**Background**

A regional drone-racing association wants one common craft for its club pilots: a streamlined five-inch FPV racing quadcopter, supplied ready to fly except for battery and radio. Pilots hit gates and the ground often, and mend their craft between heats.

**Goals**

- Four motors, each giving 9.5 N of thrust; together at least 6.5 times the flying weight.
- 320 g without battery.
- One battery lasts a two-minute heat.
- Low drag at racing speed, with the motor wires covered.
- Camera view adjustable from 30 to 60 degrees above level.
- A damaged arm can be changed at the track with hand tools and without soldering. One spare fits every corner.

**Constraints**

- Propellers: 127 mm, three blades, 5 mm bore.
- Battery: four cells, 16.8 V full, 1300 mAh, 150 g, 72 x 35 x 30 mm, XT60 plug; changed without tools.
- Circuit boards with 3.2 mm holes on a 30.5 mm square.
- Camera 28 mm wide over its M2 mounts. 5.8 GHz video antenna with SMA thread; 2.4 GHz radio receiver with two aerials.
- With propellers turning, the craft stays within a 310 mm square. With battery and antenna it is at most 165 mm high, to fit the clubs' cases.
- The motors stop when the radio signal is lost, and the pilot can isolate the craft by hand.
- Flown in dry weather over grass and hard ground.
- 300 craft a year, at a works cost of at most 300 euros each.
- The maker has lathes, mills, routers, sheet cutting, a moulding press, filament, resin and powder printers and a board assembly line. Its suppliers offer carbon laminate, castings, extrusions, springs, rubber parts, anodising and hobby electronics.

## Design

**Thrust against grams**

The propeller and the thrust are given, so I start there. A 127 mm disc has an area of 0.0127 m2. At 9.5 N the ideal power is 9.5^1.5 / √(2 x 1.2 x 0.0127), about 168 W. A small propeller turns perhaps 60% of its shaft power into that, so I need some 280 W, or 0.107 N m at 25,000 rpm. A 2205 outrunner of 2300 rpm/V gives 4.15 mN m/A: 0.06 N m at a steady 15 A and 0.11 N m at its 27 A peak. Full thrust is therefore a burst. The motor drives the propeller directly, as a gearbox would only add weight. Two small ball bearings in the motor carry the shaft.

Four motors give 38 N. At 6.5 times the weight, the craft with its battery may weigh up to 596 g. The 320 g target is much tighter than that.

A symmetric X lets all corners share one arm. A 190 mm motor diagonal would save a little arm, but in plan the discs would then overlap the feet of the camera housing by about 1 mm. At 210 mm they clear the feet by 8.8 mm and each other by 21 mm, and the swept square is 275 mm.

**An arm that comes off at the track**

A one-piece frame needs fewer screws, but one bent arm scraps it and means a full strip-down. I choose four identical arms, clamped between two 1.5 mm plates. Stepped keys at their roots fit into each other with 0.2 mm of play. All steps run along or across the arms, so each arm draws straight out.

Two M3 screws hold each root, at radii of 21.6 and 28.3 mm. The inner one passes into a clinch nut in the upper plate, so the frame is rigid before any board goes on, and the boards carry no frame load. The outer one ends in a standoff.

Carbon laminate is the obvious material. It would save about 35 g over aluminium and spring back after a crash. But thick laminate costs several times as much, and 1,200 arms a year plus spares weigh on a 300 euro craft. I take 7075-T6 aluminium for arms and plates, routed from sheet and anodised. The free length is a solid 6 x 6 mm bar. Full thrust acts 66 mm from its inner end, so the stress is 9.5 x 66 / 36 = 17 MPa. The bar yields at about 503 x 36 / 66 = 274 N at the motor. A harder hit leaves a bend, and the pilot fits a new arm.

To win back some grams, the root has a window between the plates, the motor pad is thinned to 4.2 mm, and each motor has two screws instead of four.

**Air over the arms**

At full thrust the air passes the disc at about 18 m/s. On 50 mm of blunt 6 mm bar that costs about 190 Pa x 2 x 0.0003 m2 = 0.11 N, or 0.46 N for four arms. Four fairings weigh about 45 g, or 0.44 N, so in a straight climb they at best pay for themselves. They can earn their place only at racing speed, where drag grows with the square of the airspeed. But there the air also strikes their 32 mm depth aslant, so a gain isn't shown yet. They also cover the wires and, with the battery off, serve as feet.

Each fairing is one piece of TPU: a wing 11.5 mm thick and about 32 mm deep, which runs into a bullet under the motor. A rigid shell in two halves would need more parts and crack on landing. This one opens along a 1 mm split underneath, stretches down over motor and arm, and is closed by four cut lengths of M3 nylon screw in 2.6 mm holes.

The price decides the process. At some three hours each on a printer, 1,200 fairings would take 3,600 machine hours a year, so I pay for one mould with two slides. That asks for a hollow nowhere wider than its mouth, and lower ledges of one section along the wing, so that the slides draw straight out.

**Where the battery, camera and antenna go**

A battery on top would have to lie between the standoffs. They stand 35 mm apart, exactly the battery's width. It would also lift camera and antenna by 30 mm, to 167 mm. So the battery hangs below, on a 10 mm foam pad, under a 16 mm hook-and-loop strap. The strap passes over the upper plate, and two 2.5 mm nylon spacers lift the boards clear of it. The price is that the craft lands on its battery. A stone could pierce a cell and start a fire, so a stiff tray under the same strap must shield the battery's underside and ends; drop tests have to settle its thickness.

Four 28 mm aluminium standoffs carry the pod above the boards. It holds the camera, the antenna socket and the two aerial tubes, which all point different ways. At 300 a year that suits nylon powder printing, without a tool. The camera turns on two M2 screws, which clamp it through the pod's walls.

An upright antenna on the same socket would make the craft about 185 mm high with its battery. I lean it back to 28 degrees above level. When the craft pitches forward by 48 degrees, the antenna stands at 76 degrees, nearly upright.

**Amps, video and wires**

From below, the stack holds a bought four-in-one speed controller, a bought video transmitter and our own flight controller. As the craft flies in dry weather, the boards can stay open to the cooling air. The speed controller bears 30 A a channel, against the motor's 27 A. TPU spacers keep some of the motors' shaking from the gyro. The flight controller's 5 V supply gives 2 A; transmitter, camera and receiver take 2.7 W, or 0.54 A.

Three wires run from each motor along the top of its arm. They are 5.1 mm wide side by side, so they lie within the arm's 6 mm. The fairing ends 46 mm from the craft's centre and would leave them bare from there, so a woven sleeve must cover them as far as the standoff; it isn't in the model yet. The battery leads loop round the front right arm, where a tie takes the pull on the red one. A 470 µF, 25 V capacitor hangs under the battery pads: cutting 108 A in 200 nH of leads adds about 108 x √(200 nH / 470 µF) = 2.2 V to the 16.8 V.

**Putting it together**

The frame is keyed together upside down on a fixture and clamped by the stack screws. Then come strap spacers, pad, strap and motors. The speed controller goes on. A woven sleeve is to be slipped over each motor's wires, which are soldered while the board lies open. The other boards and the nuts follow, and only then the standoffs, which leave a socket just 4.2 mm of room from the nuts' axes. The pod comes complete with camera and antenna. Fairings and propellers are last.

To change an arm, the pilot takes off its propeller and fairing, unscrews the motor and leaves it wired. The pod is lifted aside; that corner's standoff, nut and two screws come out, and the arm draws free. On the front right arm the cable tie must be cut and replaced, and at the rear the taped receiver has to be eased aside to reach the nut.

**Check against the brief**

- Thrust of 9.5 N a motor: to be tested; the torque just suffices for a burst, 0.107 of 0.11 N m, if the propeller reaches the assumed 60%. Below about 58% the craft needs a stronger motor.
- Mass: missed. Bought units weigh about 200 g, arms and plates nearly 80, fairings 45 and the rest, with screws and wires, about 55, so about 380 g against 320. The aluminium accounts for 35 g of the excess. Arms and lower plate must go to carbon laminate, once its price, strength and twisting stiffness are worked out; the upper plate stays aluminium to hold its clinch nuts. At the same sections that saves about 32 g and leaves 348 g; the other 28 g, any weight that stiffer laminate arms add, and the weight of the battery tray and the wires' covers must come out of fairings, pod and the smaller bought units, as the motors have no torque to spare. A list of weights has yet to show that these can give so much.
- Thrust to weight: 38 / (0.53 x 9.81) = 7.3, met if the motors give their thrust.
- Two-minute heat: to be tested. A mean of 39 A would empty the battery; with the usual fifth held back to spare the cells, 31 A is left.
- Size: met, at 275 mm square against 310, and 149 mm high with battery and strap against 165, which leaves 16 mm for the tray.
- Drag: to be tested with and without fairings; if they don't lower it, the wings must become shallower. Covered wires: missed as yet. The sleeves have to be added, and the last 10 to 20 mm, where the wires part for their pads, need a cover too.
- Camera: the window allows 30 to 60 degrees, met; whether friction holds the setting in a crash is to be tested.
- Arm change: met, without soldering; one arm fits every corner. Whether it can be done between two heats has to be timed.
- Battery, propeller, board, camera and antenna interfaces: met, by XT60 and strap, a 5 mm stud, 3.2 mm holes on 30.5 mm, 28 mm between the camera's seats and an SMA socket. The receiver has its two aerials.
- Stopping: the radio failsafe is to be tested; pulling the XT60 isolates the craft.
- Cost: not costed. Parts, labour and a share of the mould must be added up against the 300 euros before release. One fairing mould, a pod without tooling and bought electronics serve it; carbon laminate works against it.

Some weak spots stay open. At full throttle 108 A flows through a plug rated for 60 A, and nothing is fused. Too long a burst could burn the plug, so after two seconds at most the flight controller must limit the throttle until the plug has cooled. It can't measure current, so a bench test on a full battery has to find the throttle that draws 15 A a motor, the time the plug bears 108 A, and the time to cool. If it can't bear the burst, the buyer must be asked for a larger plug, and in any case whether the craft may fly without a fuse. I estimate the aluminium arm's twisting mode near 370 Hz, which the rotors cross at 22,200 rpm. The gyro signal there needs a flight test. Laminate has about a fifth of the shear stiffness, so an arm of the same section would twist near 370 x √0.2 = 165 Hz, or 9,900 rpm, close to the 9,200 rpm at which the craft hovers. The laminate arm needs a stiffer section or lay-up, and the same test.

To the buyer: the model that follows doesn't yet have the battery tray, the wire sleeves and the cover at their inner ends, the laminate arms and lower plate or the other weight savings. Nobody should fly the craft until the tray is in and the throttle limit is set, and both are tested. The laminate and the other savings must be settled before the series starts.

design.py (build123d, millimetres) builds the pieces and their assembly, and ends with product, the parts list, where each made piece names the folder of its shop programs. Its other words: bodies: what moves as one, the first standing still; joins: how the copies of a body hold; joints: a tree, each at 0 in the pose drawn; holds_by: the pair that keeps a setting, or hand, or load; flexible: thin and springy; cables: drawn only; order: each copy with the way it comes from, and how far; show: about six seconds of the product at work; in_place: wound, tied or threaded where it sits; yearly: how many are made in a year; spec: the ratings, loads, sizes and flows of such a product; drives: what moves each axis; tools: tool points with their payload; balances: it walks, flies, swims or balances. Part 1 of 2:

FILE: design.py
"""It flies toward +y and stands on its nacelle tips."""

import math

from build123d import *


# ---- Frame
MOTOR_R = 105  # half of the motor diagonal
ARM_TURNS = (-45, 45, 135, 225)  # arms 1 to 4: rear right, front right, front left, rear left
ARM = 6  # square section of the free length
ARM_Z = 31  # underside of the arms
ARM_ROOT_W, ARM_ROOT_R, ARM_NECK_R = 10, 32, 39  # width at the screws, and where it tapers to the free length
ARM_KEY = ((0, 0), (0, 3), (5, 3), (5, 7), (7, 7))  # stepped flank; the next arm has its counterpart
ARM_KEY_END, ARM_KEY_GAP, ARM_KEY_CORNER = 16, 0.2, 1.3
ARM_WINDOW = (9, 18.5, 5)  # from, to, width: through the root, between the plates
ARM_BLEND, PAD_BLEND = 6, 3
PAD_L, PAD_W = 27, 22  # oval motor pad
PAD_HOLE = 9  # under the motor's shaft
PAD_T, PAD_STEP, PAD_STEP_ROUND = 4.2, 10.5, 1  # the pad is thinned from below, from so far inboard of the motor's axis
LEAD_IN = 0.3  # chamfer where a screw, pin or tube enters
M3, M3_CLEAR, M3_PRINTED, M3_TAP_DRILL = 3, 3.2, 3.4, 2.5
STACK_PITCH = 30.5  # standard flight controller hole square
POST_PITCH = 40
STACK_R, POST_R = STACK_PITCH / math.sqrt(2), POST_PITCH / math.sqrt(2)
PLATE_T, PLATE_LOBE, PLATE_WAIST, PLATE_LOBE_SWEEP = 1.5, 6.3, 18.5, 75
PLATE_WINDOW_R, PLATE_WINDOW_D = 13, 5  # lightening holes between the arms
CLINCH_D, CLINCH_H, CLINCH_HOLE, CLINCH_SHANK = 6.3, 1.5, 4.2, 0.9  # M3 self-clinching nuts in the upper plate
SPACER_T, SPACER_EYE, SPACER_NECK, SPACER_ROUND = 2.5, 9.6, 8.8, 0.8
SPACER_BAR_W, SPACER_POCKET_D, SPACER_POCKET_H = 4, 6.7, 1.7  # the pockets cover the clinch nuts
POST_D, POST_L, POST_THREAD, POST_CHAMFER, POST_HOLE = 5, 28, 8, 0.2, 5.4
FOAM_W, FOAM_L, FOAM_T, FOAM_NOTCH, FOAM_CORNER = 32, 42, 10, 3.6, 1.5

ARM_TOP = ARM_Z + ARM
LOW_Z = ARM_Z - PLATE_T
SPACER_Z = ARM_TOP + PLATE_T
POST_TOP = SPACER_Z + POST_L  # the standoffs stand on the upper plate, through the strap spacers' eyes

# ---- Board stack
BOARD, BOARD_CORNER = 36, 2.75
ESC_W, ESC_WING = 43, 24  # wings for the motor pads
ESC_TAB_X, ESC_TAB_W, ESC_TAB_Y = 4.5, 14, 25.5  # tab for the battery pads and the capacitor
ESC_T, VTX_T, FC_T = 1.6, 1.6, 1.2  # from below: speed controller, video transmitter, flight controller
SLEEVE_LONG, SLEEVE_SHORT = 7, 4.5
STACK_NUT_H, STACK_NUT_HEX, M3_FLATS = 4, 2.6, 5.5
ESC_Z = SPACER_Z + SPACER_T
ESC_TOP = ESC_Z + ESC_T
VTX_Z = ESC_TOP + SLEEVE_LONG
VTX_TOP = VTX_Z + VTX_T
FC_Z = VTX_TOP + SLEEVE_SHORT
FC_TOP = FC_Z + FC_T
MOTOR_PAD_X, MOTOR_PAD_YS = 19.6, (10, 6, 2)  # three phases of each motor, mirrored to all four
MOTOR_PAD, BATTERY_PAD = (3.4, 3, 1.2), (5, 9, 1.2)  # with their solder
BATTERY_PAD_PITCH, BATTERY_PAD_Y = 7, 20.5
CAP_D, CAP_L, CAP_Y, CAP_PITCH, CAP_LEG, CAP_HOLE = 8, 11, 23.6, 3.5, 0.6, 0.8  # low-ESR capacitor under the battery pads
ESC_CHIPS = (  # x, y, length, width, height, mirrored to all four motors: six transistors, gate driver, processor
    *((x, y, 3.3, 3.3, 1) for x in (11.4, 15.4) for y in MOTOR_PAD_YS), (6, 7.5, 4, 4, 0.9), (3, 2.5, 3, 3, 0.8))
VTX_CHIPS = ((-4.5, -6.5, 6.5, 4.4, 1.1), (5, -7, 2.9, 1.6, 1.2), (-7.5, -14, 1.3, 2, 1.2), (9, -14, 0.8, 1.6, 0.7))
SHIELD, SHIELD_AT = (20, 16, 2.2), (0, 7)  # over the transmitter's radio part
WIRE_PITCH = 1.5  # of the small solder holes
ESC_LINK_X, FC_LINK_AT = -7.5, (-4.5, 16.3)  # socket at the front edge, and middle of the row of six holes
POWER_AT, POWER_SOCKET_X = (-10.1, -15.7), -9  # 5 V from the flight controller to a socket under the transmitter
RX_PADS_AT = (16.3, -7)
SOCKET_OUT, SOCKET_PITCH, SOCKET_PIN = 14.7, 1, 2  # JST SH sockets: from the board's middle, pin pitch, pads behind their middle
SOCKET_MOUTH, SOCKET_L, SOCKET_H, SOCKET_DEEP, SOCKET_WALL, SH_PLUG_L = 17.3, 4.3, 2.9, 3, 0.5, 5
SIGNAL_D, PLUG_TIGHT = 0.8, 0.02  # 28 AWG wire; the small plugs hold by friction
FC_SERIAL_Y, VTX_SERIAL_Y, VTX_CAMERA_Y, VTX_SPARE_X, VTX_USB_Y = 7, -5, 7, 1, -3.5
USB_W, USB_H, USB_L, USB_WALL = 7.5, 2.5, 5, 0.3  # micro-B
COAX_Y, COAX_BODY, COAX_BORE, COAX_DEEP = 6, 3.5, 2.4, 2.6  # MMCX socket at the right edge; its plug goes in from the side
COAX_PLUG_L, COAX_FERRULE = 2, (2.4, 2.5)
TAPE_W, TAPE_L, TAPE_T, TAPE_AT = 9, 8, 3, (2.3, -8.6)  # foam tape under the receiver, on bare board beside the USB socket's ESD array
RX_W, RX_L, RX_T, RX_Y = 23, 14, 5, -10.5
BAND_W, BAND_T, BAND_X = 5, 0.4, 3  # tape round receiver and flight controller
RX_Z = FC_TOP + TAPE_T

# ---- Fairing: origin at the nacelle's tip, +x outboard
WING_TOP, WING_T, WING_EDGE = 46, 11.5, 2.4
WING_ROWS = (  # x, height of the trailing edge, swell into the nacelle
    (-59, 14.3, 1), (-46, 13.9, 1), (-34, 13.1, 1), (-25, 12.1, 1.03), (-19, 11.1, 1.15), (-14, 9.9, 1.45), (-10, 8.6, 1.8), (-5, 7, 1.95))
WING_SWELL_FROM = 0.36  # share of the chord above which the swell fades out
WING_FOIL = ((0.03, 0.43), (0.1, 0.76), (0.2, 0.95), (0.3, 1), (0.45, 0.94), (0.62, 0.77), (0.8, 0.51))  # share of chord, of thickness
NACELLE_H, NACELLE_OVAL = 36, 0.83  # narrower across the arm than along it
NACELLE_SKIN = ((1.3, 0), (3.3, 1.5), (5.6, 4.2), (9, 9.1), (13, 17), (15.3, 26), (15.9, NACELLE_H))  # half length, height
NACELLE_ROOM = ((4.6, 5.6), (7.4, 9.1), (9.7, 13), (11.6, 17), (13, 21.5), (13.9, 26), (14.4, ARM_Z))
RIB_T, RIB_R, RIB_TURNS = 1.2, 8.5, (45, 90, 225, 270)  # four ribs carry the motor pad
BELL_ROOM = 15.6  # the wing ends this far from the motor's axis
FAIRING_PLAY = 0.15
FAIRING_SLIT, SLIT_END = 1, 12.8  # the split underneath is as wide as the mould's blade
ARM_WAY, LEDGE_WAY, LEDGE_TOP = ARM / 2 + FAIRING_PLAY, 1.8, 38.3  # ledges reach 1.2 over and under the arm
LEDGE_BOTTOM = 26.1  # the lower ledges reach down round the pins, in one section from end to end, so the mould's slide draws past them
WING_ROOM = (  # half width, height: over the wires, then two ribs that hold the arm's corners, and on to the trailing edge
    (1.4, 44.6), (3.1, 43.1), (4.1, 40.6), (4.5, 38.6), (LEDGE_WAY, LEDGE_TOP), (LEDGE_WAY, ARM_TOP + FAIRING_PLAY), (ARM_WAY, ARM_TOP + FAIRING_PLAY),
    (ARM_WAY, 35.4), (4.6, 35.1), (4.4, 32.4), (ARM_WAY, 32), (ARM_WAY, ARM_Z), (LEDGE_WAY, ARM_Z), (LEDGE_WAY, LEDGE_BOTTOM), (3.2, 25.5), (2.1, 21.5), (0.9, 17.3))
PIN_D, PIN_HOLE, PIN_L, PIN_Z, PIN_XS = 3, 2.6, 10, 28.4, (-55, -37, -19)  # the pins' threads bite 0.2 into the TPU
TIP_PIN_L, TIP_PIN_Z = 6.5, 2.9

# ---- Motor: 2205 outrunner, origin on its mounting face
BELL_D, MOTOR_H, STUD_D, STUD_L = 27.9, 18, 5, 15
MOUNT_NEAR, MOUNT_FAR, MOUNT_TURN = 16, 19, 45  # standard 16 x 19 mm M3 cross
BASE_H, BASE_RIM_H, BASE_FOOT_D, BASE_FOOT_W, BASE_HUB_D = 4, 1.1, 23.4, 6.4, 12.6
TUBE_D, TUBE_H, TUBE_WEB_D = 11, 12.4, 8
BEARING_BORE, BEARING_D, BEARING_W, BEARING_INNER, BEARING_OUTER = 4, 9, 4, 5.6, 5.9  # 684
BEARING_ZS = (1.9, TUBE_H - BEARING_W)
SHIM_T, CLIP_T, CLIP_D, CLIP_GROOVE, SHAFT_END_Z = 0.3, 0.6, 7, 3.2, 0.3
COLLAR_D, COLLAR_Z = 7.5, TUBE_H + 1.2  # the nut clamps propeller and bell on the shaft's collar
STATOR_D, STATOR_H, STATOR_Z, TEETH, TOOTH_W, TOOTH_TIP, TOOTH_GAP, YOKE_D = 22, 5, 5.8, 12, 1.7, 0.7, 1.5, 12.8
COIL_T, COIL_SPAN = 0.85, (6.7, 10)
RING_Z, RING_H, RING_T = 4.3, 6.9, 1
MAGNETS, MAGNET_ARC, MAGNET_H, AIR_GAP = 14, 21, 6, 0.2
BELL_LIP, BELL_SEAT_D, FIN_H, FIN_PAIRS, FIN_T, FIN_GAP = 0.8, 11.5, 15.3, 9, 0.7, 3.1
FIN_ROOTS = (9.3, 8.2)  # where the straight and the wedge-shaped slots end
NUT_FLANGE, NUT_FLATS, NUT_H = 10.6, 8, 6.4

# ---- Propeller 5 x 4 x 3, bought: origin under the hub
PROP_D, BLADES, HUB_D, HUB_H, HUB_BORE, HUB_DRAFT = 127, 3, 13, 7, 5.05, 0.75
HUB_POCKET_R, HUB_POCKET_W, HUB_POCKET_H, HUB_POCKET_ARC = 4.5, 1.5, 4.5, 70
BLADE_ROWS = (  # x; y and z of the leading edge; y and z of the trailing edge; thickness
    (4, 3.8, 5.2, -3.8, 1.4, 3.2), (8.5, 6.0, 5.5, -5.9, 0.9, 1.9), (14, 7.4, 5.7, -6.5, 0.8, 1.6),
    (22, 8.2, 6.0, -6.1, 0.8, 1.5), (31, 8.6, 6.3, -5.5, 0.8, 1.4), (41, 8.3, 6.3, -4.7, 1.2, 1.3),
    (50, 6.8, 5.8, -4.3, 2.2, 1.2), (57, 5.0, 5.3, -4.2, 2.8, 1.1), (64, 2.9, 4.8, -3.7, 3.4, 0.9))
BLADE_EDGE, BLADE_CAMBER, BLADE_TIP_R = 0.5, 0.04, 2.2
BLADE_FOIL = ((0, 0), (0.08, 0.55), (0.2, 0.9), (0.35, 1), (0.55, 0.85), (0.78, 0.48), (1, 0))  # share of chord, of thickness
PROP_TURNS = (37, 79, 103, 17)

# ---- Pod: origin under its feet
POD_Z, POD_WALL = 62, 2
POD_ROWS = (  # z, rear, front, half width, fullness, how far the rear and the front ridges reach toward the feet
    (3, -21, 22, 18.5, 3, 0.99, 0.99), (7, -21.3, 23, 18.3, 3, 0.98, 0.98), (11, -20.8, 26, 17.8, 3, 0.89, 0.93),
    (15, -18.8, 30, 17.2, 2.9, 0.67, 0.77), (19, -15.6, 32.2, 16.7, 2.8, 0.47, 0.56), (24, -11.3, 32.6, 16.2, 2.8, 0.25, 0.3),
    (29, -6.2, 30.8, 15.2, 2.8, 0, 0), (33.5, -0.7, 27.6, 13.3, 2.7, 0, 0), (36.6, 4.6, 24.3, 10.5, 2.5, 0, 0),
    (38.5, 10, 21.6, 6.8, 2.2, 0, 0), (39.2, 14.6, 19.3, 2.6, 2, 0, 0))
POD_ROOM_ROWS = (
    (1, -19, 20, 16.5, 3, 0, 0), (7, -19.2, 21, 16.3, 3, 0, 0), (11, -18.6, 23.5, 15.8, 3, 0, 0),
    (15, -16.4, 27.6, 15.2, 2.9, 0, 0), (19, -13.1, 30.1, 14.8, 2.8, 0, 0), (24, -8.9, 30.6, 14.4, 2.8, 0, 0),
    (29, -3.6, 28.6, 13.3, 2.8, 0, 0), (32.4, 1, 26, 11.7, 2.7, 0, 0), (34.9, 5.5, 23.4, 9.2, 2.5, 0, 0), (36.9, 12, 20.2, 4, 2.1, 0, 0))
RIDGE_R, RIDGE_FLARE, RIDGE_BLEND = 3.9, 16, 12
FOOT_D, FOOT_H, FOOT_ROUND, FOOT_SEAT, FOOT_RECESS = 8.8, 10.4, 1.8, 9.7, 6.2
ARCH_HALF, ARCH_SPRING = 16.8, 1.5
ARCH_REAR, ARCH_SIDE, ARCH_FRONT = 9.4, 8.4, 12.3  # heights of the crowns
PIVOT_Y, PIVOT_Z = 7, 13
TILT, TILT_MIN, TILT_MAX = 48, 30, 60
WINDOW_W, WINDOW_SPAN = 18.4, (12, 36)  # lens window, and its distances from the pivot
SILL_D, SILL_AT, SILL_DIP = 18, (0, 34, 23.3), 25  # round cut that leaves a 1 mm land on the window's lower lip
PIVOT_BOSS_D, PIVOT_SEAT_X, PIVOT_RECESS, M2, M2_CLEAR = 9, 16, 6.3, 2, 2.4
AERIAL_AT, AERIAL_SPREAD, AERIAL_RISE = (10.8, -19.4, 14.4), 48, 32
AERIAL_D, AERIAL_BORE, AERIAL_L = 3.1, 1.5, 53
AERIAL_SOCKET, AERIAL_SUNK, AERIAL_GRIP, AERIAL_BOSS = 3.03, 5.5, 2.8, 6.4  # reamed tight on the thinnest tube, for a push by hand
SMA_AT, SMA_RISE = (0, -16.4, 17.6), 28
SMA_D, SMA_PITCH, SMA_HOLE, SMA_FLATS, SMA_MATE = 6.35, 0.706, 6.7, 8, 5  # SMA, 1/4-36 thread; the plug seats on the socket's end
SMA_WALL, SMA_NUT_T, SMA_BOSS = 3.8, 1.6, 17  # the socket's own nut is sunk under the washer
SMA_RECESS = 13  # takes an 8 mm socket wrench, 12.2 across
SMA_FLANGE, SMA_L, SMA_BODY, SMA_BODY_L, SMA_FERRULE = 1.8, 11, 6, 4.4, (3, 6)
WASHER_D, WASHER_T = 10.3, 2.5  # squeezed to 2.2, which keeps the antenna from working loose

# ---- Camera: origin on the pivot, looking along +z
CAM_W, CAM_CORNER, CAM_BACK, CAM_FRONT, CAM_SPAN, CAM_BOSS = 25, 4, 4, 5, 28, 6  # 28 mm full-size mount
CAM_CONE, CAM_THREAD = (20, 15, 13), 4.5  # lens holder: diameters and top
LENS_THREAD, LENS_D, LENS_FRONT, LENS_HEAD, LENS_GLASS = 12, 17, 27, 5, 8  # M12 x 0.5 lens
CAM_SCREW_L, CAM_SCREW_HEAD = 6, (5.7, 1.3)

# ---- Video antenna: origin on the face of its nut
ANT_NUT_L, ANT_STEM_D = 7.5, 3.7
ANT_SLEEVE = ((3.2, 7.5), (3.2, 18.5), (2.5, 19.5), (2.9, 21), (2.5, 22.5), (2.7, 24), (2.5, 26.5))  # radius, distance
ANT_COLLAR_D, ANT_COLLAR_L, ANT_CAP_D, ANT_CAP_Z, ANT_CAP_H, ANT_DOME = 5.6, 9, 34, 76, 12.5, 2.6
ANT_DIMPLE_RINGS, ANT_DIMPLES = (5.5, 7, 8.5, 10.1, 11.8, 13.6), 30

# ---- Strap, plug and tie
STRAP_W, STRAP_T, STRAP_SIDE = 16, 1.2, -22.5
BUCKLE_X, BUCKLE_Z, BUCKLE_H, BUCKLE_W, BUCKLE_WIRE = 30, 29.5, 10, 19, 1.6
PLUG_AT = (20.5, -41.5, 20.5)  # middle of the XT60's mouth
PLUG_W, PLUG_H, PLUG_L, PLUG_WALL, PLUG_DEEP, PLUG_PITCH, PLUG_PIN, PLUG_CUP = 8.1, 15.7, 16, 0.7, 8, 7.2, 3.5, 4.5
LEAD_D = 3.3
CUP_SLEEVE_D, CUP_SLEEVE_L = 4.3, 7  # heat-shrink over the solder cups
TIE_R, TIE_W, TIE_T, TIE_OVER, TIE_UNDER, TIE_HEAD = 40.5, 2.5, 1, 2.2, 4, (4.7, 5, 3.6)

BOTTOM = (Align.CENTER, Align.CENTER, Align.MIN)


def polar(r, angle):
    return r * math.cos(math.radians(angle)), r * math.sin(math.radians(angle))


def square(pitch):
    return [(x * pitch / 2, y * pitch / 2) for x, y in ((1, -1), (1, 1), (-1, 1), (-1, -1))]


def turned(*profile):
    """The face of a (radius, height) profile, to revolve about Z."""
    with BuildSketch(Plane.XZ) as face:
        Polygon(*profile, align=None)
    return face.sketch


def sleeve(outside, bore, length):
    with BuildPart() as part:
        Cylinder(outside / 2, length, align=BOTTOM)
        Hole(bore / 2)
    return part.part


# ---------------------------------------------------------------- frame

ROOT_HOLES = [(STACK_R, 0), (POST_R, 0)]
PAD_HOLES = [(MOTOR_R + x, y) for x, y in (polar(MOUNT_FAR / 2, MOUNT_TURN + a) for a in (90, 270))]  # two screws a motor, to save weight: the 19 mm pair


def lead_ins(places, z=0.0):
    """Chamfers the M3 holes at their lower mouths, which lie at z."""
    with BuildPart() as cones:
        with Locations(*((x, y, z) for x, y in places)):
            Cone(M3_CLEAR / 2 + LEAD_IN, M3_CLEAR / 2, LEAD_IN, align=BOTTOM)
    return cones.part


def make_arm():
    """A solid bar from the plates to the pad. All steps of the key run along or across the arms, so each arm draws straight out."""
    half, (start, end, width) = ARM_KEY_GAP / 2, ARM_WINDOW
    key = [(x + half, y - half) for x, y in ARM_KEY[1:]]
    mate = [(y + half, half - x) for x, y in ARM_KEY[1:]]
    shank = [(ARM_KEY_END, ARM_ROOT_W / 2), (ARM_ROOT_R, ARM_ROOT_W / 2), (ARM_NECK_R, ARM / 2), (MOTOR_R, ARM / 2)]
    chamfers = lead_ins(ROOT_HOLES), lead_ins(PAD_HOLES, ARM - PAD_T)
    with BuildPart() as arm:
        with BuildSketch() as outline:
            Polygon((half, half), *mate, *((x, -y) for x, y in shank), *reversed(shank), *reversed(key), align=None)
            fillet([v for v in outline.vertices() if math.hypot(v.X, v.Y) < math.hypot(*ARM_KEY[-1]) - 1], ARM_KEY_CORNER)
            fillet([v for v in outline.vertices() if ARM_KEY_END <= v.X <= ARM_NECK_R], ARM_BLEND)
            with Locations((MOTOR_R, 0)):
                SlotOverall(PAD_L, PAD_W)
            fillet([v for v in outline.vertices() if v.X > MOTOR_R - PAD_L and ARM / 4 < abs(v.Y) < ARM], PAD_BLEND)
            with Locations(((start + end) / 2, 0)):
                SlotOverall(end - start, width, mode=Mode.SUBTRACT)
        extrude(amount=ARM)
        with BuildSketch(Plane.XZ):
            with Locations((MOTOR_R - PAD_STEP, ARM - PAD_T)):
                RectangleRounded(2 * PAD_L, ARM, PAD_STEP_ROUND, align=(Align.MIN, Align.MAX))
        extrude(amount=PAD_W, both=True, mode=Mode.SUBTRACT)
        with Locations(*ROOT_HOLES, *PAD_HOLES):
            Hole(M3_CLEAR / 2)
        with Locations((MOTOR_R, 0)):
            Hole(PAD_HOLE / 2)
        add(chamfers, mode=Mode.SUBTRACT)
    return arm.part


PLATE_HOLES = square(STACK_PITCH) + square(POST_PITCH)
PLATE_WINDOWS = [polar(PLATE_WINDOW_R, a) for a in range(0, 360, 90)]


def make_centre_plate(upper=False):
    """Under the arms; the one over them differs only in its four holes for clinch nuts."""
    chamfers = lead_ins(square(POST_PITCH) if upper else PLATE_HOLES)
    with BuildPart() as plate:
        with BuildSketch():
            with BuildLine():
                for turn in ARM_TURNS:
                    lobe = [Vector(polar(POST_R, turn)) + Vector(polar(PLATE_LOBE, turn + a)) for a in (-PLATE_LOBE_SWEEP, 0, PLATE_LOBE_SWEEP)]
                    ThreePointArc(*lobe)
                    ThreePointArc(lobe[2], polar(PLATE_WAIST, turn + 45), lobe[0].rotate(Axis.Z, 90))
            make_face()
        extrude(amount=PLATE_T)
        with Locations(*PLATE_HOLES):
            Hole(M3_CLEAR / 2)
        if upper:
            with Locations(*square(STACK_PITCH)):
                Hole(CLINCH_HOLE / 2)
        with Locations(*PLATE_WINDOWS):
            Hole(PLATE_WINDOW_D / 2)
        add(chamfers, mode=Mode.SUBTRACT)
    return plate.part


def make_clinch_nut():
    with BuildPart() as nut:
        revolve(turned((M3 / 2, -CLINCH_SHANK), (CLINCH_HOLE / 2, -CLINCH_SHANK), (CLINCH_HOLE / 2, 0), (CLINCH_D / 2, 0), (CLINCH_D / 2, CLINCH_H), (M3 / 2, CLINCH_H)), Axis.Z)
    return nut.part


def make_strap_spacer():
    """Lifts one side of the boards, so that the strap passes under them; two standoffs stand through its eyes."""
    turns = ARM_TURNS[1:3]
    with BuildPart() as spacer:
        with BuildSketch():
            with Locations((0, STACK_PITCH / 2)):
                Rectangle(STACK_PITCH, SPACER_BAR_W)
            for turn in turns:
                with Locations(polar((STACK_R + POST_R) / 2, turn)):
                    SlotCenterToCenter(POST_R - STACK_R, SPACER_NECK, rotation=turn)
                with Locations(polar(POST_R, turn)):
                    Circle(SPACER_EYE / 2)
        extrude(amount=SPACER_T)
        fillet(spacer.edges().group_by(Axis.Z)[-1], SPACER_ROUND)
        with BuildSketch():
            for turn in turns:
                with Locations(polar(STACK_R, turn)):
                    Circle(SPACER_POCKET_D / 2)
                    Rectangle(POST_R - STACK_R, SPACER_BAR_W, rotation=turn, align=(Align.MIN, Align.CENTER))
        extrude(amount=SPACER_POCKET_H, mode=Mode.SUBTRACT)
        for pitch, d in ((STACK_PITCH, M3_PRINTED), (POST_PITCH, POST_HOLE)):
            with Locations(*square(pitch)[1:3]):
                Hole(d / 2)
    return spacer.part


def make_standoff():
    with BuildPart() as post:
        Cylinder(POST_D / 2, POST_L, align=BOTTOM)
        chamfer(post.edges().filter_by(GeomType.CIRCLE), POST_CHAMFER)
        Hole(M3_TAP_DRILL / 2)
        with Locations((0, 0, 0), (0, 0, POST_L - POST_THREAD)):
            Cylinder(M3 / 2, POST_THREAD, align=BOTTOM, mode=Mode.SUBTRACT)
    return post.part


def make_battery_pad():
    with BuildPart() as pad:
        with BuildSketch() as outline:
            Rectangle(FOAM_W, FOAM_L)
            with Locations(*square(STACK_PITCH)):
                Circle(FOAM_NOTCH, mode=Mode.SUBTRACT)  # round the stack screws' heads
            fillet(outline.vertices(), FOAM_CORNER / 2)
        extrude(amount=FOAM_T)
    return pad.part


# ---------------------------------------------------------------- fairing

def wing_section(x, edge_z, swell):
    """Round on top and thin below: the air from the propeller comes from above."""
    side = [(0, WING_TOP), *((t * (1 + (swell - 1) * min(c / WING_SWELL_FROM, 1) ** 2) * WING_T / 2, WING_TOP - c * (WING_TOP - edge_z)) for c, t in WING_FOIL), (WING_EDGE / 2, edge_z)]
    points = [Vector(x, -y, z) for y, z in side[:0:-1]] + [Vector(x, y, z) for y, z in side]
    steps = [0, *(math.sqrt(c) for c, _ in WING_FOIL), 1]
    skin = Edge.make_spline(points, parameters=[-s for s in steps[:0:-1]] + steps)
    return Face(Wire([skin, Edge.make_line(points[-1], points[0])]))


def oval_body(rows, ruled=False):
    """A bullet through (half length, height) rows."""
    with BuildPart() as body:
        for r, z in rows:
            with BuildSketch(Plane.XY.offset(z)):
                Ellipse(r, r * NACELLE_OVAL)
        loft(ruled=ruled)
    return body.part


def fairing_skin():
    """The wing, blending into the bullet."""
    bullet = oval_body(NACELLE_SKIN)
    with BuildPart() as skin:
        loft([wing_section(*row) for row in WING_ROWS])
        with Locations((0, 0, NACELLE_H - 0.5)):
            Cylinder(BELL_ROOM, WING_TOP, align=BOTTOM, mode=Mode.SUBTRACT)
        add(bullet)
    return skin.part


def nacelle_room():
    """The bullet's hollow, and above it the seat of the motor pad. It is nowhere wider than that seat, through which the mould's slide leaves."""
    hollow = oval_body(NACELLE_ROOM, ruled=True)
    with BuildPart() as room:
        add(hollow)
        with BuildSketch(Plane.XY.offset(ARM_Z)) as seat:
            SlotOverall(PAD_L + 2 * FAIRING_PLAY, PAD_W + 2 * FAIRING_PLAY)
            Rectangle(BELL_ROOM - 0.4, ARM + 2 * FAIRING_PLAY, align=(Align.MAX, Align.CENTER))
            fillet([v for v in seat.vertices() if 1 - BELL_ROOM < v.X < 0 and ARM / 4 < abs(v.Y) < ARM], PAD_BLEND - 0.5)
        extrude(seat.sketch, amount=-ARM_Z, mode=Mode.INTERSECT)
        extrude(seat.sketch, amount=2 * WING_TOP - ARM_Z)
        for turn in RIB_TURNS:
            with Locations(Rot(0, 0, turn) * Pos(RIB_R, 0, 0)):
                Box(PAD_W, RIB_T, ARM_TOP - PAD_T, align=(Align.MIN, Align.CENTER, Align.MIN), mode=Mode.SUBTRACT)
    return room.part


def wing_room():
    """The hollow along the wing, for the arm and the motor wires over it."""
    with BuildPart() as room:
        with BuildSketch(Plane.YZ):
            Polygon(*((-y, z) for y, z in WING_ROOM), *reversed(WING_ROOM), align=None)
        extrude(amount=2 * WING_ROWS[0][0])
    return room.part


def fairing_split():
    """Along the trailing edge and through the tip; its round end keeps it from tearing on."""
    with BuildPart() as split:
        with BuildSketch(Plane.XY.offset(-1)):
            with Locations((SLIT_END - MOTOR_R / 2, 0)):
                SlotOverall(MOTOR_R, FAIRING_SLIT)
        extrude(amount=ARM_Z + 2)
    return split.part


def fairing_pin_holes():
    with BuildPart() as holes:
        with BuildSketch(Plane.XZ):
            with Locations(*((x, PIN_Z) for x in PIN_XS), (0, TIP_PIN_Z)):
                Circle(PIN_HOLE / 2)
        extrude(amount=WING_T, both=True)
    return holes.part


def make_fairing():
    """One piece of TPU: split underneath, stretched down over motor and arm, and pinned shut."""
    skin, rooms = fairing_skin(), (nacelle_room(), wing_room(), fairing_split(), fairing_pin_holes())
    with BuildPart() as fairing:
        add(skin)
        for room in rooms:
            add(room, mode=Mode.SUBTRACT)
    return fairing.part


def make_pin(length):
    """The shank of an M3 nylon screw. Its thread holds like barbs in the TPU; a punch pushes it out, and it is used again."""
    with BuildPart() as pin:
        Cylinder(PIN_D / 2, length)
        chamfer(pin.edges().filter_by(GeomType.CIRCLE), 0.3)
    return pin.part


# ---------------------------------------------------------------- propellers, bought

def blade_point(row, u, thick=0.0):
    """A point at the share u of the chord, so far above the camber line."""
    x, lead_y, lead_z, trail_y, trail_z, _ = row
    camber = 4 * u * (1 - u) * BLADE_CAMBER * (lead_y - trail_y)
    slant = math.hypot(1, (lead_z - trail_z) / (lead_y - trail_y) + 4 * BLADE_CAMBER * (2 * u - 1))
    return Vector(x, lead_y + u * (trail_y - lead_y), lead_z + u * (trail_z - lead_z) + camber + thick * slant)


def blade_section(row):
    back, face = ([blade_point(row, u, side * (BLADE_EDGE + t * (row[-1] - BLADE_EDGE)) / 2) for u, t in BLADE_FOIL] for side in (1, -1))
    steps = [u for u, _ in BLADE_FOIL]
    return Face(Wire([Edge.make_spline(back, parameters=steps), Edge.make_line(back[-1], face[-1]),
                      Edge.make_spline(face[::-1], parameters=[1 - u for u in steps[::-1]]), Edge.make_line(face[0], back[0])]))


def make_propeller(clockwise=False):
    lean = HUB_H * math.tan(math.radians(HUB_DRAFT))
    with BuildPart() as blade:
        loft([blade_section(row) for row in BLADE_ROWS])
        _, lead, _, trail, *_ = BLADE_ROWS[-1]
        with BuildSketch() as tip:
            Polygon((0, -2 * HUB_D), (PROP_D / 2, trail + 0.2), (PROP_D / 2 - 0.1, lead - 0.1), (0, PROP_D / 2), align=None)
            fillet(tip.vertices().sort_by(Axis.X)[2:], BLADE_TIP_R)
        extrude(amount=2 * HUB_H, mode=Mode.INTERSECT)
    with BuildPart() as prop:
        revolve(turned((HUB_BORE / 2 + lean, 0), (HUB_D / 2, 0), (HUB_D / 2 - lean, HUB_H), (HUB_BORE / 2, HUB_H)), Axis.Z)
        fillet(prop.edges().group_by(Axis.Z)[-1].sort_by(SortBy.LENGTH)[-1], 0.4)
        with PolarLocations(0, BLADES):
            add(blade.part)
        with BuildSketch():
            for k in range(BLADES):
                with BuildLine(mode=Mode.PRIVATE) as path:
                    CenterArc((0, 0), HUB_POCKET_R, k * 360 / BLADES - HUB_POCKET_ARC / 2, HUB_POCKET_ARC)
                SlotArc(path.wire(), HUB_POCKET_W)
        extrude(amount=HUB_POCKET_H, taper=1, mode=Mode.SUBTRACT)
        if clockwise:
            mirror(about=Plane.XZ, mode=Mode.REPLACE)
    return prop.part


def make_prop_nut():
    """Flanged M5 nut with a nylon insert."""
    corner = NUT_FLATS / math.sqrt(3)
    with BuildPart() as nut:
        with BuildSketch():
            RegularPolygon(corner, 6)
        extrude(amount=NUT_H)
        revolve(turned((0, 0), (corner, 0), (corner, NUT_H - 2), (NUT_FLATS / 2 - 0.1, NUT_H - 1.6), (NUT_FLATS / 2 - 0.1, NUT_H - 0.6),
                       (NUT_FLATS / 2 - 0.7, NUT_H), (0, NUT_H)), Axis.Z, mode=Mode.INTERSECT)
        revolve(turned((0, 0), (NUT_FLANGE / 2, 0), (NUT_FLANGE / 2, 0.7), (NUT_FLATS / 2 - 0.2, 1.5), (0, 1.5)), Axis.Z)
        Hole(STUD_D / 2)
    return nut.part


# ---------------------------------------------------------------- motor, bought as one unit

MOUNT_HOLES = [polar(d / 2, MOUNT_TURN + a) for d, a in ((MOUNT_NEAR, 0), (MOUNT_FAR, 90), (MOUNT_NEAR, 180), (MOUNT_FAR, 270))]


def make_motor_base():
    rim, rim_z = BELL_D / 2 - 0.2, BASE_H - BASE_RIM_H
    with BuildPart() as base:
        revolve(turned((0, 0), (BASE_FOOT_D / 2, 0), (rim, rim_z), (rim, BASE_H), (0, BASE_H)), Axis.Z)
        with BuildSketch() as spokes:
            for a in (0, 90):
                Rectangle(BELL_D + 1, BASE_FOOT_W, rotation=MOUNT_TURN + a)
            Circle(BASE_HUB_D / 2)
        extrude(amount=BASE_H, mode=Mode.INTERSECT)
        revolve(turned((rim - 1.5, rim_z), (rim, rim_z), (rim, BASE_H), (rim - 1.5, BASE_H)), Axis.Z)
        Cylinder(TUBE_D / 2, TUBE_H, align=BOTTOM)
        Cylinder(BASE_HUB_D / 2, STATOR_Z, align=BOTTOM)  # the stator's shoulder
        Hole(TUBE_WEB_D / 2)
        Cylinder(BEARING_D / 2, BEARING_ZS[0] + BEARING_W, align=BOTTOM, mode=Mode.SUBTRACT)
        with Locations((0, 0, BEARING_ZS[1])):
            Cylinder(BEARING_D / 2, BEARING_W, align=BOTTOM, mode=Mode.SUBTRACT)
        with Locations(*MOUNT_HOLES):
            Hole(M3 / 2)
    return base.part


def make_motor_stator():
    """The stack of laminations with its twelve teeth."""
    with BuildPart() as stator:
        with BuildSketch(Plane.XY.offset(STATOR_Z)):
            Circle(STATOR_D / 2)
            Circle(STATOR_D / 2 - TOOTH_TIP, mode=Mode.SUBTRACT)
            with PolarLocations(STATOR_D / 2, TEETH, 180 / TEETH):
                Rectangle(4 * TOOTH_TIP, TOOTH_GAP, mode=Mode.SUBTRACT)
            with PolarLocations(0, TEETH):
                Rectangle((STATOR_D - TOOTH_TIP) / 2, TOOTH_W, align=(Align.MIN, Align.CENTER))
            Circle(YOKE_D / 2)
            Circle(TUBE_D / 2, mode=Mode.SUBTRACT)
        extrude(amount=STATOR_H)
    return stator.part


def make_motor_winding():
    """A coil on each tooth, and the wires that link them."""
    with BuildPart() as coil:
        with BuildSketch(Plane.YZ.offset(COIL_SPAN[0])):
            with Locations((0, STATOR_Z + STATOR_H / 2)):
                RectangleRounded(TOOTH_W + 2 * COIL_T, STATOR_H + 2.8 * COIL_T, 1.5 * COIL_T)
                Rectangle(TOOTH_W, STATOR_H, mode=Mode.SUBTRACT)
        extrude(amount=COIL_SPAN[1] - COIL_SPAN[0])
    with BuildPart() as winding:
        with PolarLocations(0, TEETH):
            add(coil.part)
        with BuildSketch(Plane.XY.offset(STATOR_Z - COIL_T)):
            Circle(COIL_SPAN[0] + 0.8)
            Circle(COIL_SPAN[0] - 0.2, mode=Mode.SUBTRACT)
        extrude(amount=COIL_T / 2)
    return winding.part


def make_motor_magnet():
    inside, outside = STATOR_D / 2 + AIR_GAP, BELL_D / 2 - RING_T
    top = RING_Z + RING_H
    with BuildPart() as magnet:
        revolve(turned((inside, top - MAGNET_H), (outside, top - MAGNET_H), (outside, top), (inside, top)), Axis.Z, MAGNET_ARC)
    return magnet.part


def make_motor_bell():
    """The rotor's finned aluminium top; the slots open into the room over the coils."""
    r, z = BELL_D / 2, RING_Z + RING_H
    lip, pitch = z + BELL_LIP, 360 / FIN_PAIRS
    sine = math.sin(math.radians(pitch / 2))
    apex = (FIN_GAP / 2 + FIN_T) / sine
    with BuildSketch() as wedge:
        Polygon((apex, 0), *(Vector(apex, 0) + Vector(polar(r, s * pitch / 2)) for s in (-1, 1)), align=None)
        fillet(wedge.vertices().sort_by(Axis.X)[0], (FIN_ROOTS[1] - apex) * sine / (1 - sine))
    with BuildPart() as bell:
        revolve(turned((STUD_D / 2, COLLAR_Z), (COLLAR_D / 2, COLLAR_Z), (TUBE_D / 2, TUBE_H + 2), (FIN_ROOTS[0], TUBE_H + 2),
                       (STATOR_D / 2, lip), (STATOR_D / 2 + AIR_GAP, z), (r, z), (r, FIN_H), (BELL_SEAT_D / 2, MOTOR_H), (STUD_D / 2, MOTOR_H)), Axis.Z)
        with BuildSketch(Plane.XY.offset(lip)):
            with PolarLocations(0, FIN_PAIRS, pitch / 2):
                add(wedge.sketch)
            with PolarLocations(r, FIN_PAIRS):
                SlotOverall(2 * (r - FIN_ROOTS[0]), FIN_GAP)
        extrude(amount=MOTOR_H, mode=Mode.SUBTRACT)
    return bell.part


def make_motor_shaft():
    r, groove, top = BEARING_BORE / 2, BEARING_ZS[0] - SHIM_T, MOTOR_H + STUD_L
    with BuildPart() as shaft:
        revolve(turned((0, SHAFT_END_Z), (r, SHAFT_END_Z), (r, groove - CLIP_T), (CLIP_GROOVE / 2, groove - CLIP_T), (CLIP_GROOVE / 2, groove), (r, groove),
                       (r, TUBE_H), (BEARING_INNER / 2, TUBE_H), (BEARING_INNER / 2, TUBE_H + 0.4), (COLLAR_D / 2, TUBE_H + 0.4), (COLLAR_D / 2, COLLAR_Z),
                       (STUD_D / 2, COLLAR_Z), (STUD_D / 2, top - 0.5), (STUD_D / 2 - 0.5, top), (0, top)), Axis.Z)
    return shaft.part


def make_motor_clip():
    with BuildPart() as clip:
        Cylinder(CLIP_D / 2, CLIP_T, align=BOTTOM)
        Hole(CLIP_GROOVE / 2)
        Box(CLIP_D, CLIP_GROOVE - 0.6, CLIP_D, align=(Align.MIN, Align.CENTER, Align.CENTER), mode=Mode.SUBTRACT)
    return clip.part


# ---------------------------------------------------------------- pod

def pod_section(z, rear, front, half, fullness, rear_ridge, front_ridge, count):
    """A full oval, blended with a round-ended ridge toward each foot."""
    middle, flare, points = (rear + front) / 2, math.radians(RIDGE_FLARE), []
    for k in range(count):
        a = math.tau * k / count - math.pi / 2
        radii = [(abs(math.cos(a) / half) ** fullness + abs(math.sin(a) / (front - middle)) ** fullness) ** (-1 / fullness)]
        for foot, share in ((-POST_PITCH / 2, rear_ridge), (POST_PITCH / 2, front_ridge)):
            reach = share * math.hypot(POST_PITCH / 2, foot - middle)
            off = min(abs(math.atan2(math.sin(a), abs(math.cos(a))) - math.atan2(foot - middle, POST_PITCH / 2)), math.pi / 2)
            if reach:
                at_end = off < math.atan2(RIDGE_R * math.cos(flare), reach + RIDGE_R * math.sin(flare))
                radii.append(reach * math.cos(off) + math.sqrt(RIDGE_R ** 2 - (reach * math.sin(off)) ** 2) if at_end else (RIDGE_R + reach * math.sin(flare)) / math.sin(off + flare))
        r = sum(v ** RIDGE_BLEND for v in radii) ** (1 / RIDGE_BLEND)
        points.append(Vector(r * math.cos(a), middle + r * math.sin(a), z))
    return Face(Wire([Edge.make_spline(points, periodic=True, parameters=list(range(count + 1)))]))


def lens_plane(tilt):
    return Plane((0, PIVOT_Y, PIVOT_Z), (-1, 0, 0), (0, *polar(1, tilt)))


def aerial_plane(side):
    level, rise = polar(1, AERIAL_RISE)
    back, out = polar(level, AERIAL_SPREAD)
    return Plane((side * AERIAL_AT[0], *AERIAL_AT[1:]), z_dir=(side * out, -back, rise))


SMA_PLANE = Plane(SMA_AT, (1, 0, 0), (0, *polar(1, 180 - SMA_RISE)))


def make_pod():
    """Nylon shell on four feet; it carries the camera, the antenna socket and the aerial tubes."""
    feet, swing = square(POST_PITCH), math.tan(math.radians(TILT_MAX - TILT_MIN) / 2)
    with BuildPart() as room:
        loft([pod_section(*row, 32) for row in POD_ROOM_ROWS])
        for side in (1, -1):  # bosses inside the wall
            with Locations(Plane((side * CAM_SPAN / 2, PIVOT_Y, PIVOT_Z), z_dir=(side, 0, 0))):
                Cylinder(PIVOT_BOSS_D / 2, 3 * POD_WALL, align=BOTTOM, mode=Mode.SUBTRACT)
            with Locations(aerial_plane(side)):
                Cylinder(AERIAL_BOSS / 2, 2 * (AERIAL_SUNK + 1), mode=Mode.SUBTRACT)
        with Locations(SMA_PLANE.offset(-SMA_WALL - SMA_FLANGE)):
            Cylinder(SMA_BOSS / 2, SMA_L, align=BOTTOM, mode=Mode.SUBTRACT)
    with BuildPart() as foot:
        Cylinder(FOOT_D / 2, FOOT_H, align=BOTTOM)
        fillet(foot.edges().sort_by(Axis.Z)[-1], FOOT_ROUND)
    with BuildPart() as pod:
        loft([pod_section(*row, 72) for row in POD_ROWS])
        add(room.part, mode=Mode.SUBTRACT)
        for plane, crown in ((Plane.XZ, ARCH_REAR), (Plane.XZ.rotated((0, 0, 180)), ARCH_FRONT), (Plane.YZ, ARCH_SIDE), (Plane.YZ.rotated((0, 0, 180)), ARCH_SIDE)):
            with BuildSketch(plane.offset(POST_PITCH / 4)):
                with Locations((0, ARCH_SPRING)):
                    Ellipse(ARCH_HALF, crown - ARCH_SPRING)
            extrude(amount=POST_PITCH, dir=plane.z_dir, mode=Mode.SUBTRACT)
        with Locations(*feet):
            add(foot.part)
            Cylinder(POST_HOLE / 2, POST_TOP - POD_Z, align=BOTTOM, mode=Mode.SUBTRACT)
            Cone(POST_HOLE / 2 + 0.4, POST_HOLE / 2, 0.4, align=BOTTOM, mode=Mode.SUBTRACT)
            Cylinder(M3_PRINTED / 2, FOOT_H, align=BOTTOM, mode=Mode.SUBTRACT)
        with Locations(*((x, y, FOOT_SEAT) for x, y in feet)):
            Cylinder(FOOT_RECESS / 2, 2 * FOOT_H, align=BOTTOM, mode=Mode.SUBTRACT)
        for far in WINDOW_SPAN:
            with BuildSketch(lens_plane((TILT_MIN + TILT_MAX) / 2).offset(far)):
                SlotCenterToCenter(2 * far * swing, WINDOW_W, rotation=90)
        loft(ruled=True, mode=Mode.SUBTRACT)
        with Locations(Plane(SILL_AT, (1, 0, 0), (0, *polar(1, -SILL_DIP)))):
            Cylinder(SILL_D / 2, SILL_D, mode=Mode.SUBTRACT)
        for side in (1, -1):
            with Locations(Plane((side * PIVOT_SEAT_X, PIVOT_Y, PIVOT_Z), z_dir=(side, 0, 0))):
                Cylinder(PIVOT_RECESS / 2, 2 * POD_WALL, align=BOTTOM, mode=Mode.SUBTRACT)
                Cylinder(M2_CLEAR / 2, 4 * POD_WALL, mode=Mode.SUBTRACT)
            with Locations(aerial_plane(side).offset(-AERIAL_SUNK)):
                Cylinder(AERIAL_SOCKET / 2, 2 * AERIAL_SUNK, align=BOTTOM, mode=Mode.SUBTRACT)
                Cylinder(AERIAL_BORE / 2, 2 * AERIAL_SUNK, mode=Mode.SUBTRACT)
            with Locations(aerial_plane(side).offset(AERIAL_GRIP - AERIAL_SUNK)):
                Cone(AERIAL_SOCKET / 2, AERIAL_SOCKET / 2 + LEAD_IN, LEAD_IN, align=BOTTOM, mode=Mode.SUBTRACT)
            with Locations(aerial_plane(side).offset(AERIAL_GRIP + LEAD_IN - AERIAL_SUNK)):
                Cylinder(AERIAL_SOCKET / 2 + LEAD_IN, AERIAL_SUNK, align=BOTTOM, mode=Mode.SUBTRACT)
        with Locations(SMA_PLANE.offset(-SMA_NUT_T)):
            Cylinder(SMA_RECESS / 2, SMA_L, align=BOTTOM, mode=Mode.SUBTRACT)
            Cylinder(SMA_HOLE / 2, SMA_L, mode=Mode.SUBTRACT)
        with BuildSketch(SMA_PLANE.offset(-SMA_WALL)):  # keeps the socket from turning
            RegularPolygon(SMA_FLATS / 2 + 0.2, 6, major_radius=False)
        extrude(amount=-2 * SMA_FLANGE, mode=Mode.SUBTRACT)
    return pod.part


# ---------------------------------------------------------------- camera and antenna, bought

def make_camera_case():
    with BuildPart() as case:
        with BuildSketch(Plane.XY.offset(-CAM_BACK)):
            RectangleRounded(CAM_W, CAM_W, CAM_CORNER)
        extrude(amount=CAM_BACK + CAM_FRONT)
        chamfer(case.edges().filter_by(Axis.Z, reverse=True), 1)
        Cylinder(CAM_BOSS / 2, CAM_SPAN, rotation=(0, 90, 0))
        with Locations((0, 0, CAM_FRONT)):
            Cone(CAM_CONE[0] / 2, CAM_CONE[1] / 2, CAM_CONE[2] - CAM_FRONT, align=BOTTOM)
            Cylinder(LENS_THREAD / 2, CAM_CONE[2], align=BOTTOM, mode=Mode.SUBTRACT)
        with GridLocations(CAM_SPAN, 0, 2, 1):
            Cylinder(M2 / 2, 2 * CAM_THREAD, rotation=(0, 90, 0), mode=Mode.SUBTRACT)
    return case.part


def make_camera_lens():
    """Barrel with its knurled lock ring."""
    neck, head = LENS_THREAD / 2, LENS_D / 2
    with BuildPart() as lens:
        revolve(turned((0, CAM_FRONT + 2), (neck, CAM_FRONT + 2), (neck, LENS_FRONT - LENS_HEAD - 1), (head, LENS_FRONT - LENS_HEAD), (head, LENS_FRONT - 0.4),
                       (head - 0.4, LENS_FRONT), (head - 1.4, LENS_FRONT), (head - 1.6, LENS_FRONT - 0.6), (LENS_GLASS / 2, LENS_FRONT - 1.2),
                       (LENS_GLASS / 2, LENS_FRONT - 2), (0, LENS_FRONT - 2)), Axis.Z)
        with BuildSketch(Plane.XY.offset(CAM_CONE[2])):
            Circle(CAM_CONE[1] / 2)
            with PolarLocations(CAM_CONE[1] / 2, 24):
                Circle(0.4, mode=Mode.SUBTRACT)
        extrude(amount=2.5)
    return lens.part


def make_camera_glass():
    with BuildPart() as glass:
        with BuildSketch(Plane.XZ):
            with BuildLine():
                Polyline((0, LENS_FRONT - 0.3), (0, LENS_FRONT - 2), (LENS_GLASS / 2, LENS_FRONT - 2), (LENS_GLASS / 2, LENS_FRONT - 1.2))
                TangentArc((0, LENS_FRONT - 0.3), (LENS_GLASS / 2, LENS_FRONT - 1.2), tangent=(1, 0))
            make_face()
        revolve(axis=Axis.Z)
    return glass.part


def make_camera_screw():
    """M2 screw with a wide flat head and a cross recess."""
    d, h = CAM_SCREW_HEAD
    with BuildPart() as screw:
        revolve(turned((0, -CAM_SCREW_L), (M2 / 2 - 0.25, -CAM_SCREW_L), (M2 / 2, 0.25 - CAM_SCREW_L), (M2 / 2, 0), (d / 2, 0), (d / 2, h / 2), (d / 3, h), (0, h)), Axis.Z)
        with BuildSketch(Plane.XY.offset(h)):
            for a in (0, 90):
                Rectangle(2.4, 0.5, rotation=a)
        extrude(amount=-0.9, mode=Mode.SUBTRACT)
    return screw.part


def make_antenna_socket():
    """Angled SMA bulkhead socket of the pigtail; origin on the flange's face."""
    with BuildPart() as socket:
        Cylinder(SMA_D / 2, SMA_L, align=BOTTOM)
        with BuildSketch():
            RegularPolygon(SMA_FLATS / 2, 6, major_radius=False)
        extrude(amount=-SMA_FLANGE)
        with Locations((0, 0, -SMA_FLANGE - SMA_BODY_L / 2)):
            Box(SMA_BODY, SMA_BODY, SMA_BODY_L)
            Cylinder(SMA_FERRULE[0] / 2, SMA_FERRULE[1], rotation=(0, 90, 0), align=BOTTOM)
    return socket.part


def make_antenna_washer():
    return sleeve(WASHER_D, SMA_HOLE, WASHER_T)


def make_socket_nut():
    with BuildPart() as nut:
        with BuildSketch():
            RegularPolygon(SMA_FLATS / 2, 6, major_radius=False)
        extrude(amount=SMA_NUT_T)
        Hole(SMA_D / 2)
    return nut.part


def make_antenna_nut():
    with BuildPart() as nut:
        with BuildSketch():
            RegularPolygon(SMA_FLATS / 2, 6, major_radius=False, rotation=30)
        extrude(amount=ANT_NUT_L)
        revolve(turned((SMA_D / 2, 0), (SMA_FLATS / 2, 0), (SMA_FLATS / 2 + 1, 0.6), (SMA_FLATS / 2 + 1, ANT_NUT_L - 1), (SMA_FLATS / 2 - 0.2, ANT_NUT_L),
                       (0, ANT_NUT_L), (0, SMA_MATE), (SMA_D / 2, SMA_MATE)), Axis.Z, mode=Mode.INTERSECT)
    return nut.part


def make_antenna_sleeve():
    with BuildPart() as boot:
        revolve(turned((ANT_STEM_D / 2, ANT_SLEEVE[0][1]), *ANT_SLEEVE, (ANT_STEM_D / 2, ANT_SLEEVE[-1][1])), Axis.Z)
    return boot.part

def make_antenna_stem():
    with BuildPart() as stem:
        with Locations((0, 0, ANT_NUT_L)):
            Cylinder(ANT_STEM_D / 2, ANT_CAP_Z - ANT_NUT_L, align=BOTTOM)
    return stem.part


def make_antenna_cap():
    """Domed and dimpled housing of the cloverleaf, with the seam of its lid and the stem's collar."""
    r, top = ANT_CAP_D / 2, ANT_CAP_Z + ANT_CAP_H
    dome = (r * r + ANT_DOME ** 2) / (2 * ANT_DOME)
    with BuildPart() as cap:
        with BuildSketch(Plane.XZ) as profile:
            with BuildLine():
                Polyline((0, top + ANT_DOME), (0, ANT_CAP_Z), (ANT_STEM_D / 2, ANT_CAP_Z), (ANT_STEM_D / 2, ANT_CAP_Z - ANT_COLLAR_L), (ANT_COLLAR_D / 2, ANT_CAP_Z - ANT_COLLAR_L),
                         (ANT_COLLAR_D / 2, ANT_CAP_Z - 2), (ANT_COLLAR_D / 2 + 1.5, ANT_CAP_Z - 0.5), (r - 1.4, ANT_CAP_Z), (r - 1.2, ANT_CAP_Z + 0.4), (r - 1, ANT_CAP_Z), (r, ANT_CAP_Z), (r, top))
                TangentArc((0, top + ANT_DOME), (r, top), tangent=(1, 0))
            make_face()
            fillet(profile.vertices().group_by(Axis.X)[-1], 0.7)
        revolve(axis=Axis.Z)
        dimples = [(*polar(ring, (k + i / 2) * 360 / ANT_DIMPLES), top + ANT_DOME - dome + math.sqrt(dome ** 2 - ring ** 2))
                   for i, ring in enumerate(ANT_DIMPLE_RINGS) for k in range(ANT_DIMPLES)]
        with Locations(*dimples):
            Box(0.6, 0.6, 0.7, mode=Mode.SUBTRACT)
    return cap.part


# ---------------------------------------------------------------- boards and what lies round them

def board_outline():
    with BuildSketch() as outline:
        RectangleRounded(BOARD, BOARD, BOARD_CORNER)
    return outline.sketch


def make_board(thickness, chips=()):
    """A board of the stack, with chips (x, y, length, width, height) on top."""
    outline = board_outline()
    with BuildPart() as board:
        extrude(outline, thickness)
        with Locations(*square(STACK_PITCH)):
            Hole(M3_CLEAR / 2)
        for x, y, *size in chips:
            with Locations((x, y, thickness)):
                Box(*size, align=BOTTOM)
    return board.part


def make_speed_controller():
    """Bought. Parts and solder pads are all on top, so the strap slides under a smooth, coated face."""
    body = make_board(ESC_T, [(sx * x, sy * y, *size) for sx, sy in square(2) for x, y, *size in ESC_CHIPS])
    with BuildPart() as board:
        add(body)
        with BuildSketch():
            RectangleRounded(ESC_W, ESC_WING, 1)
            with Locations((ESC_TAB_X, 0)):
                RectangleRounded(ESC_TAB_W, ESC_TAB_Y, 1, align=(Align.CENTER, Align.MIN))
        extrude(amount=ESC_T)
        with Locations((ESC_TAB_X, CAP_Y)):
            with GridLocations(CAP_PITCH, 0, 2, 1):
                Hole(CAP_HOLE / 2)
    return board.part


def make_solder_pad(size):
    with BuildPart() as pad:
        with BuildSketch():
            RectangleRounded(*size[:2], size[2])
        extrude(amount=size[2])
        fillet(pad.edges().group_by(Axis.Z)[-1], 0.8 * size[2])
    return pad.part


def make_capacitor():
    """A radial can; origin on its seal, between the legs."""
    with BuildPart() as can:
        Cylinder(CAP_D / 2, CAP_L, align=(Align.CENTER, Align.CENTER, Align.MAX))
        fillet(can.edges().filter_by(GeomType.CIRCLE), 0.5)
        with GridLocations(CAP_PITCH, 0, 2, 1):
            Cylinder(CAP_LEG / 2, ESC_T, align=BOTTOM)
    return can.part


def make_shield():
    with BuildPart() as shield:
        Box(*SHIELD, align=BOTTOM)
        fillet(shield.edges().group_by(Axis.Z)[-1], 0.4)
    return shield.part


def sh_nose(pins, tight=0.0):
    """The keyed section of a JST SH plug, in the socket's mouth."""
    with BuildSketch(Plane.YZ) as nose:
        with Locations((0, SOCKET_H / 2)):
            Rectangle((pins + 1) * SOCKET_PITCH + tight, SOCKET_H - 2 * SOCKET_WALL + tight)
        chamfer(nose.vertices().group_by(Axis.Y)[0], LEAD_IN)
    return nose.sketch


def make_sh_socket(pins):
    """JST SH, side entry; origin on the board under its mouth, which faces +x."""
    nose = sh_nose(pins)
    with BuildPart() as socket:
        Box(SOCKET_L, (pins + 1) * SOCKET_PITCH + 2 * SOCKET_WALL, SOCKET_H, align=(Align.MAX, Align.CENTER, Align.MIN))
        extrude(nose, SOCKET_DEEP, dir=(-1, 0, 0), mode=Mode.SUBTRACT)
    return socket.part


def make_sh_plug(pins):
    """Each wire's crimped contact lies in a bore, and meets the socket's pin."""
    nose = sh_nose(pins, PLUG_TIGHT)
    with BuildPart() as plug:
        extrude(nose, SOCKET_DEEP, dir=(-1, 0, 0))
        with Locations((0, 0, SOCKET_H / 2)):
            Box(SH_PLUG_L - SOCKET_DEEP, (pins + 2) * SOCKET_PITCH, SOCKET_H - SOCKET_WALL, align=(Align.MIN, Align.CENTER, Align.CENTER))
            with GridLocations(0, SOCKET_PITCH, 1, pins):
                Cylinder(SIGNAL_D / 2, 2 * SH_PLUG_L, rotation=(0, 90, 0), mode=Mode.SUBTRACT)
    return plug.part


def make_usb_socket():
    """Micro-B shell with its tongue; origin on the board under its mouth, which faces +x."""
    with BuildPart() as socket:
        with BuildSketch(Plane.YZ) as shell:
            Rectangle(USB_W, USB_H, align=(Align.CENTER, Align.MIN))
            chamfer(shell.vertices().group_by(Axis.Y)[0], 0.9)
        extrude(amount=-USB_L)
        with BuildSketch(Plane.YZ):
            add(shell.sketch_local)
            offset(amount=-USB_WALL)
            with Locations((0, 0.6 * USB_H)):
                Rectangle(USB_W - 2.5, 0.6, mode=Mode.SUBTRACT)
        extrude(amount=1 - USB_L, mode=Mode.SUBTRACT)
    return socket.part


def make_coax_socket():
    """MMCX, side entry; origin in the middle of its mouth, which faces +z."""
    with BuildPart() as socket:
        Box(COAX_BODY, COAX_BODY, USB_L, align=(Align.CENTER, Align.CENTER, Align.MAX))
        Cylinder(COAX_BORE / 2, 2 * COAX_DEEP, mode=Mode.SUBTRACT)
    return socket.part


def make_coax_plug():
    (d, length), r, nose = COAX_FERRULE, COAX_BODY / 2, (COAX_BORE + PLUG_TIGHT) / 2
    with BuildPart() as plug:
        revolve(turned((0, -COAX_DEEP), (nose - LEAD_IN, -COAX_DEEP), (nose, LEAD_IN - COAX_DEEP), (nose, 0), (r, 0), (r, COAX_PLUG_L),
                       (d / 2, COAX_PLUG_L), (d / 2, COAX_PLUG_L + length), (0, COAX_PLUG_L + length)), Axis.Z)
    return plug.part


def make_board_spacer(length):
    """Soft, so that little of the motors' shaking reaches the gyro."""
    with BuildPart() as spacer:
        with BuildSketch():
            RegularPolygon(M3_FLATS / 2, 6, major_radius=False)
        extrude(amount=length)
        Hole(M3_CLEAR / 2)
    return spacer.part


def make_stack_nut():
    """All-nylon lock nut, whose collar grips the thread."""
    with BuildPart() as nut:
        with BuildSketch():
            RegularPolygon(M3_FLATS / 2, 6, major_radius=False)
        extrude(amount=STACK_NUT_HEX)
        Cylinder(M3_FLATS / 2 - 0.1, STACK_NUT_H, align=BOTTOM)
        fillet(nut.edges().group_by(Axis.Z)[-1], 0.7)
        Hole(M3 / 2)
    return nut.part


def make_receiver_tape():
    with BuildPart() as tape:
        with BuildSketch():
            RectangleRounded(TAPE_W, TAPE_L, 1)
        extrude(amount=TAPE_T)
    return tape.part


def make_receiver():
    """A small board in heat-shrink sleeving."""
    with BuildPart() as receiver:
        Box(RX_W, RX_L, RX_T, align=BOTTOM)
        fillet(receiver.edges(), 1.5)
    return receiver.part


def make_receiver_band():
    rear, front, top = RX_Y - RX_L / 2, RX_Y + RX_L / 2, FC_T + TAPE_T + RX_T
    with BuildPart() as band:
        with BuildSketch(Plane.YZ) as loop:
            inside = Polygon((-BOARD / 2, 0), (BOARD / 2, 0), (BOARD / 2, FC_T), (BOARD / 2 - 3, FC_T + 1.8), (front + 4, FC_T + TAPE_T), (front, top), (rear, top), (-BOARD / 2, top - 2), align=None)
            offset(amount=BAND_T)
            add(inside, mode=Mode.SUBTRACT)
        extrude(amount=BAND_W / 2, both=True)
    return band.part


def make_strap():
    """Hook-and-loop strap: over the upper plate, down the left, under the pad, and round the buckle's two bars on the right."""
    eye, half = BUCKLE_WIRE / 2 + STRAP_T / 2, STRAP_T / 2
    upper, lower = SPACER_Z + half, LOW_Z - FOAM_T - half
    bars = [Vector(BUCKLE_X, BUCKLE_Z + s * BUCKLE_H / 2) for s in (1, -1)]
    with BuildPart() as strap:
        with BuildSketch(Plane.XZ):
            with BuildLine():
                FilletPolyline(bars[0] + Vector(polar(eye, 60)), (ESC_W / 2 + 2, upper), (STRAP_SIDE, upper), (STRAP_SIDE, lower), (BUCKLE_X + eye, lower), bars[1] + (eye, 0), radius=3.5)
                offset(amount=half, side=Side.BOTH)
            make_face()
            with Locations(*bars):
                Circle(eye + half + 0.1)
                Circle(BUCKLE_WIRE / 2, mode=Mode.SUBTRACT)
        extrude(amount=STRAP_W / 2, both=True)
    return strap.part
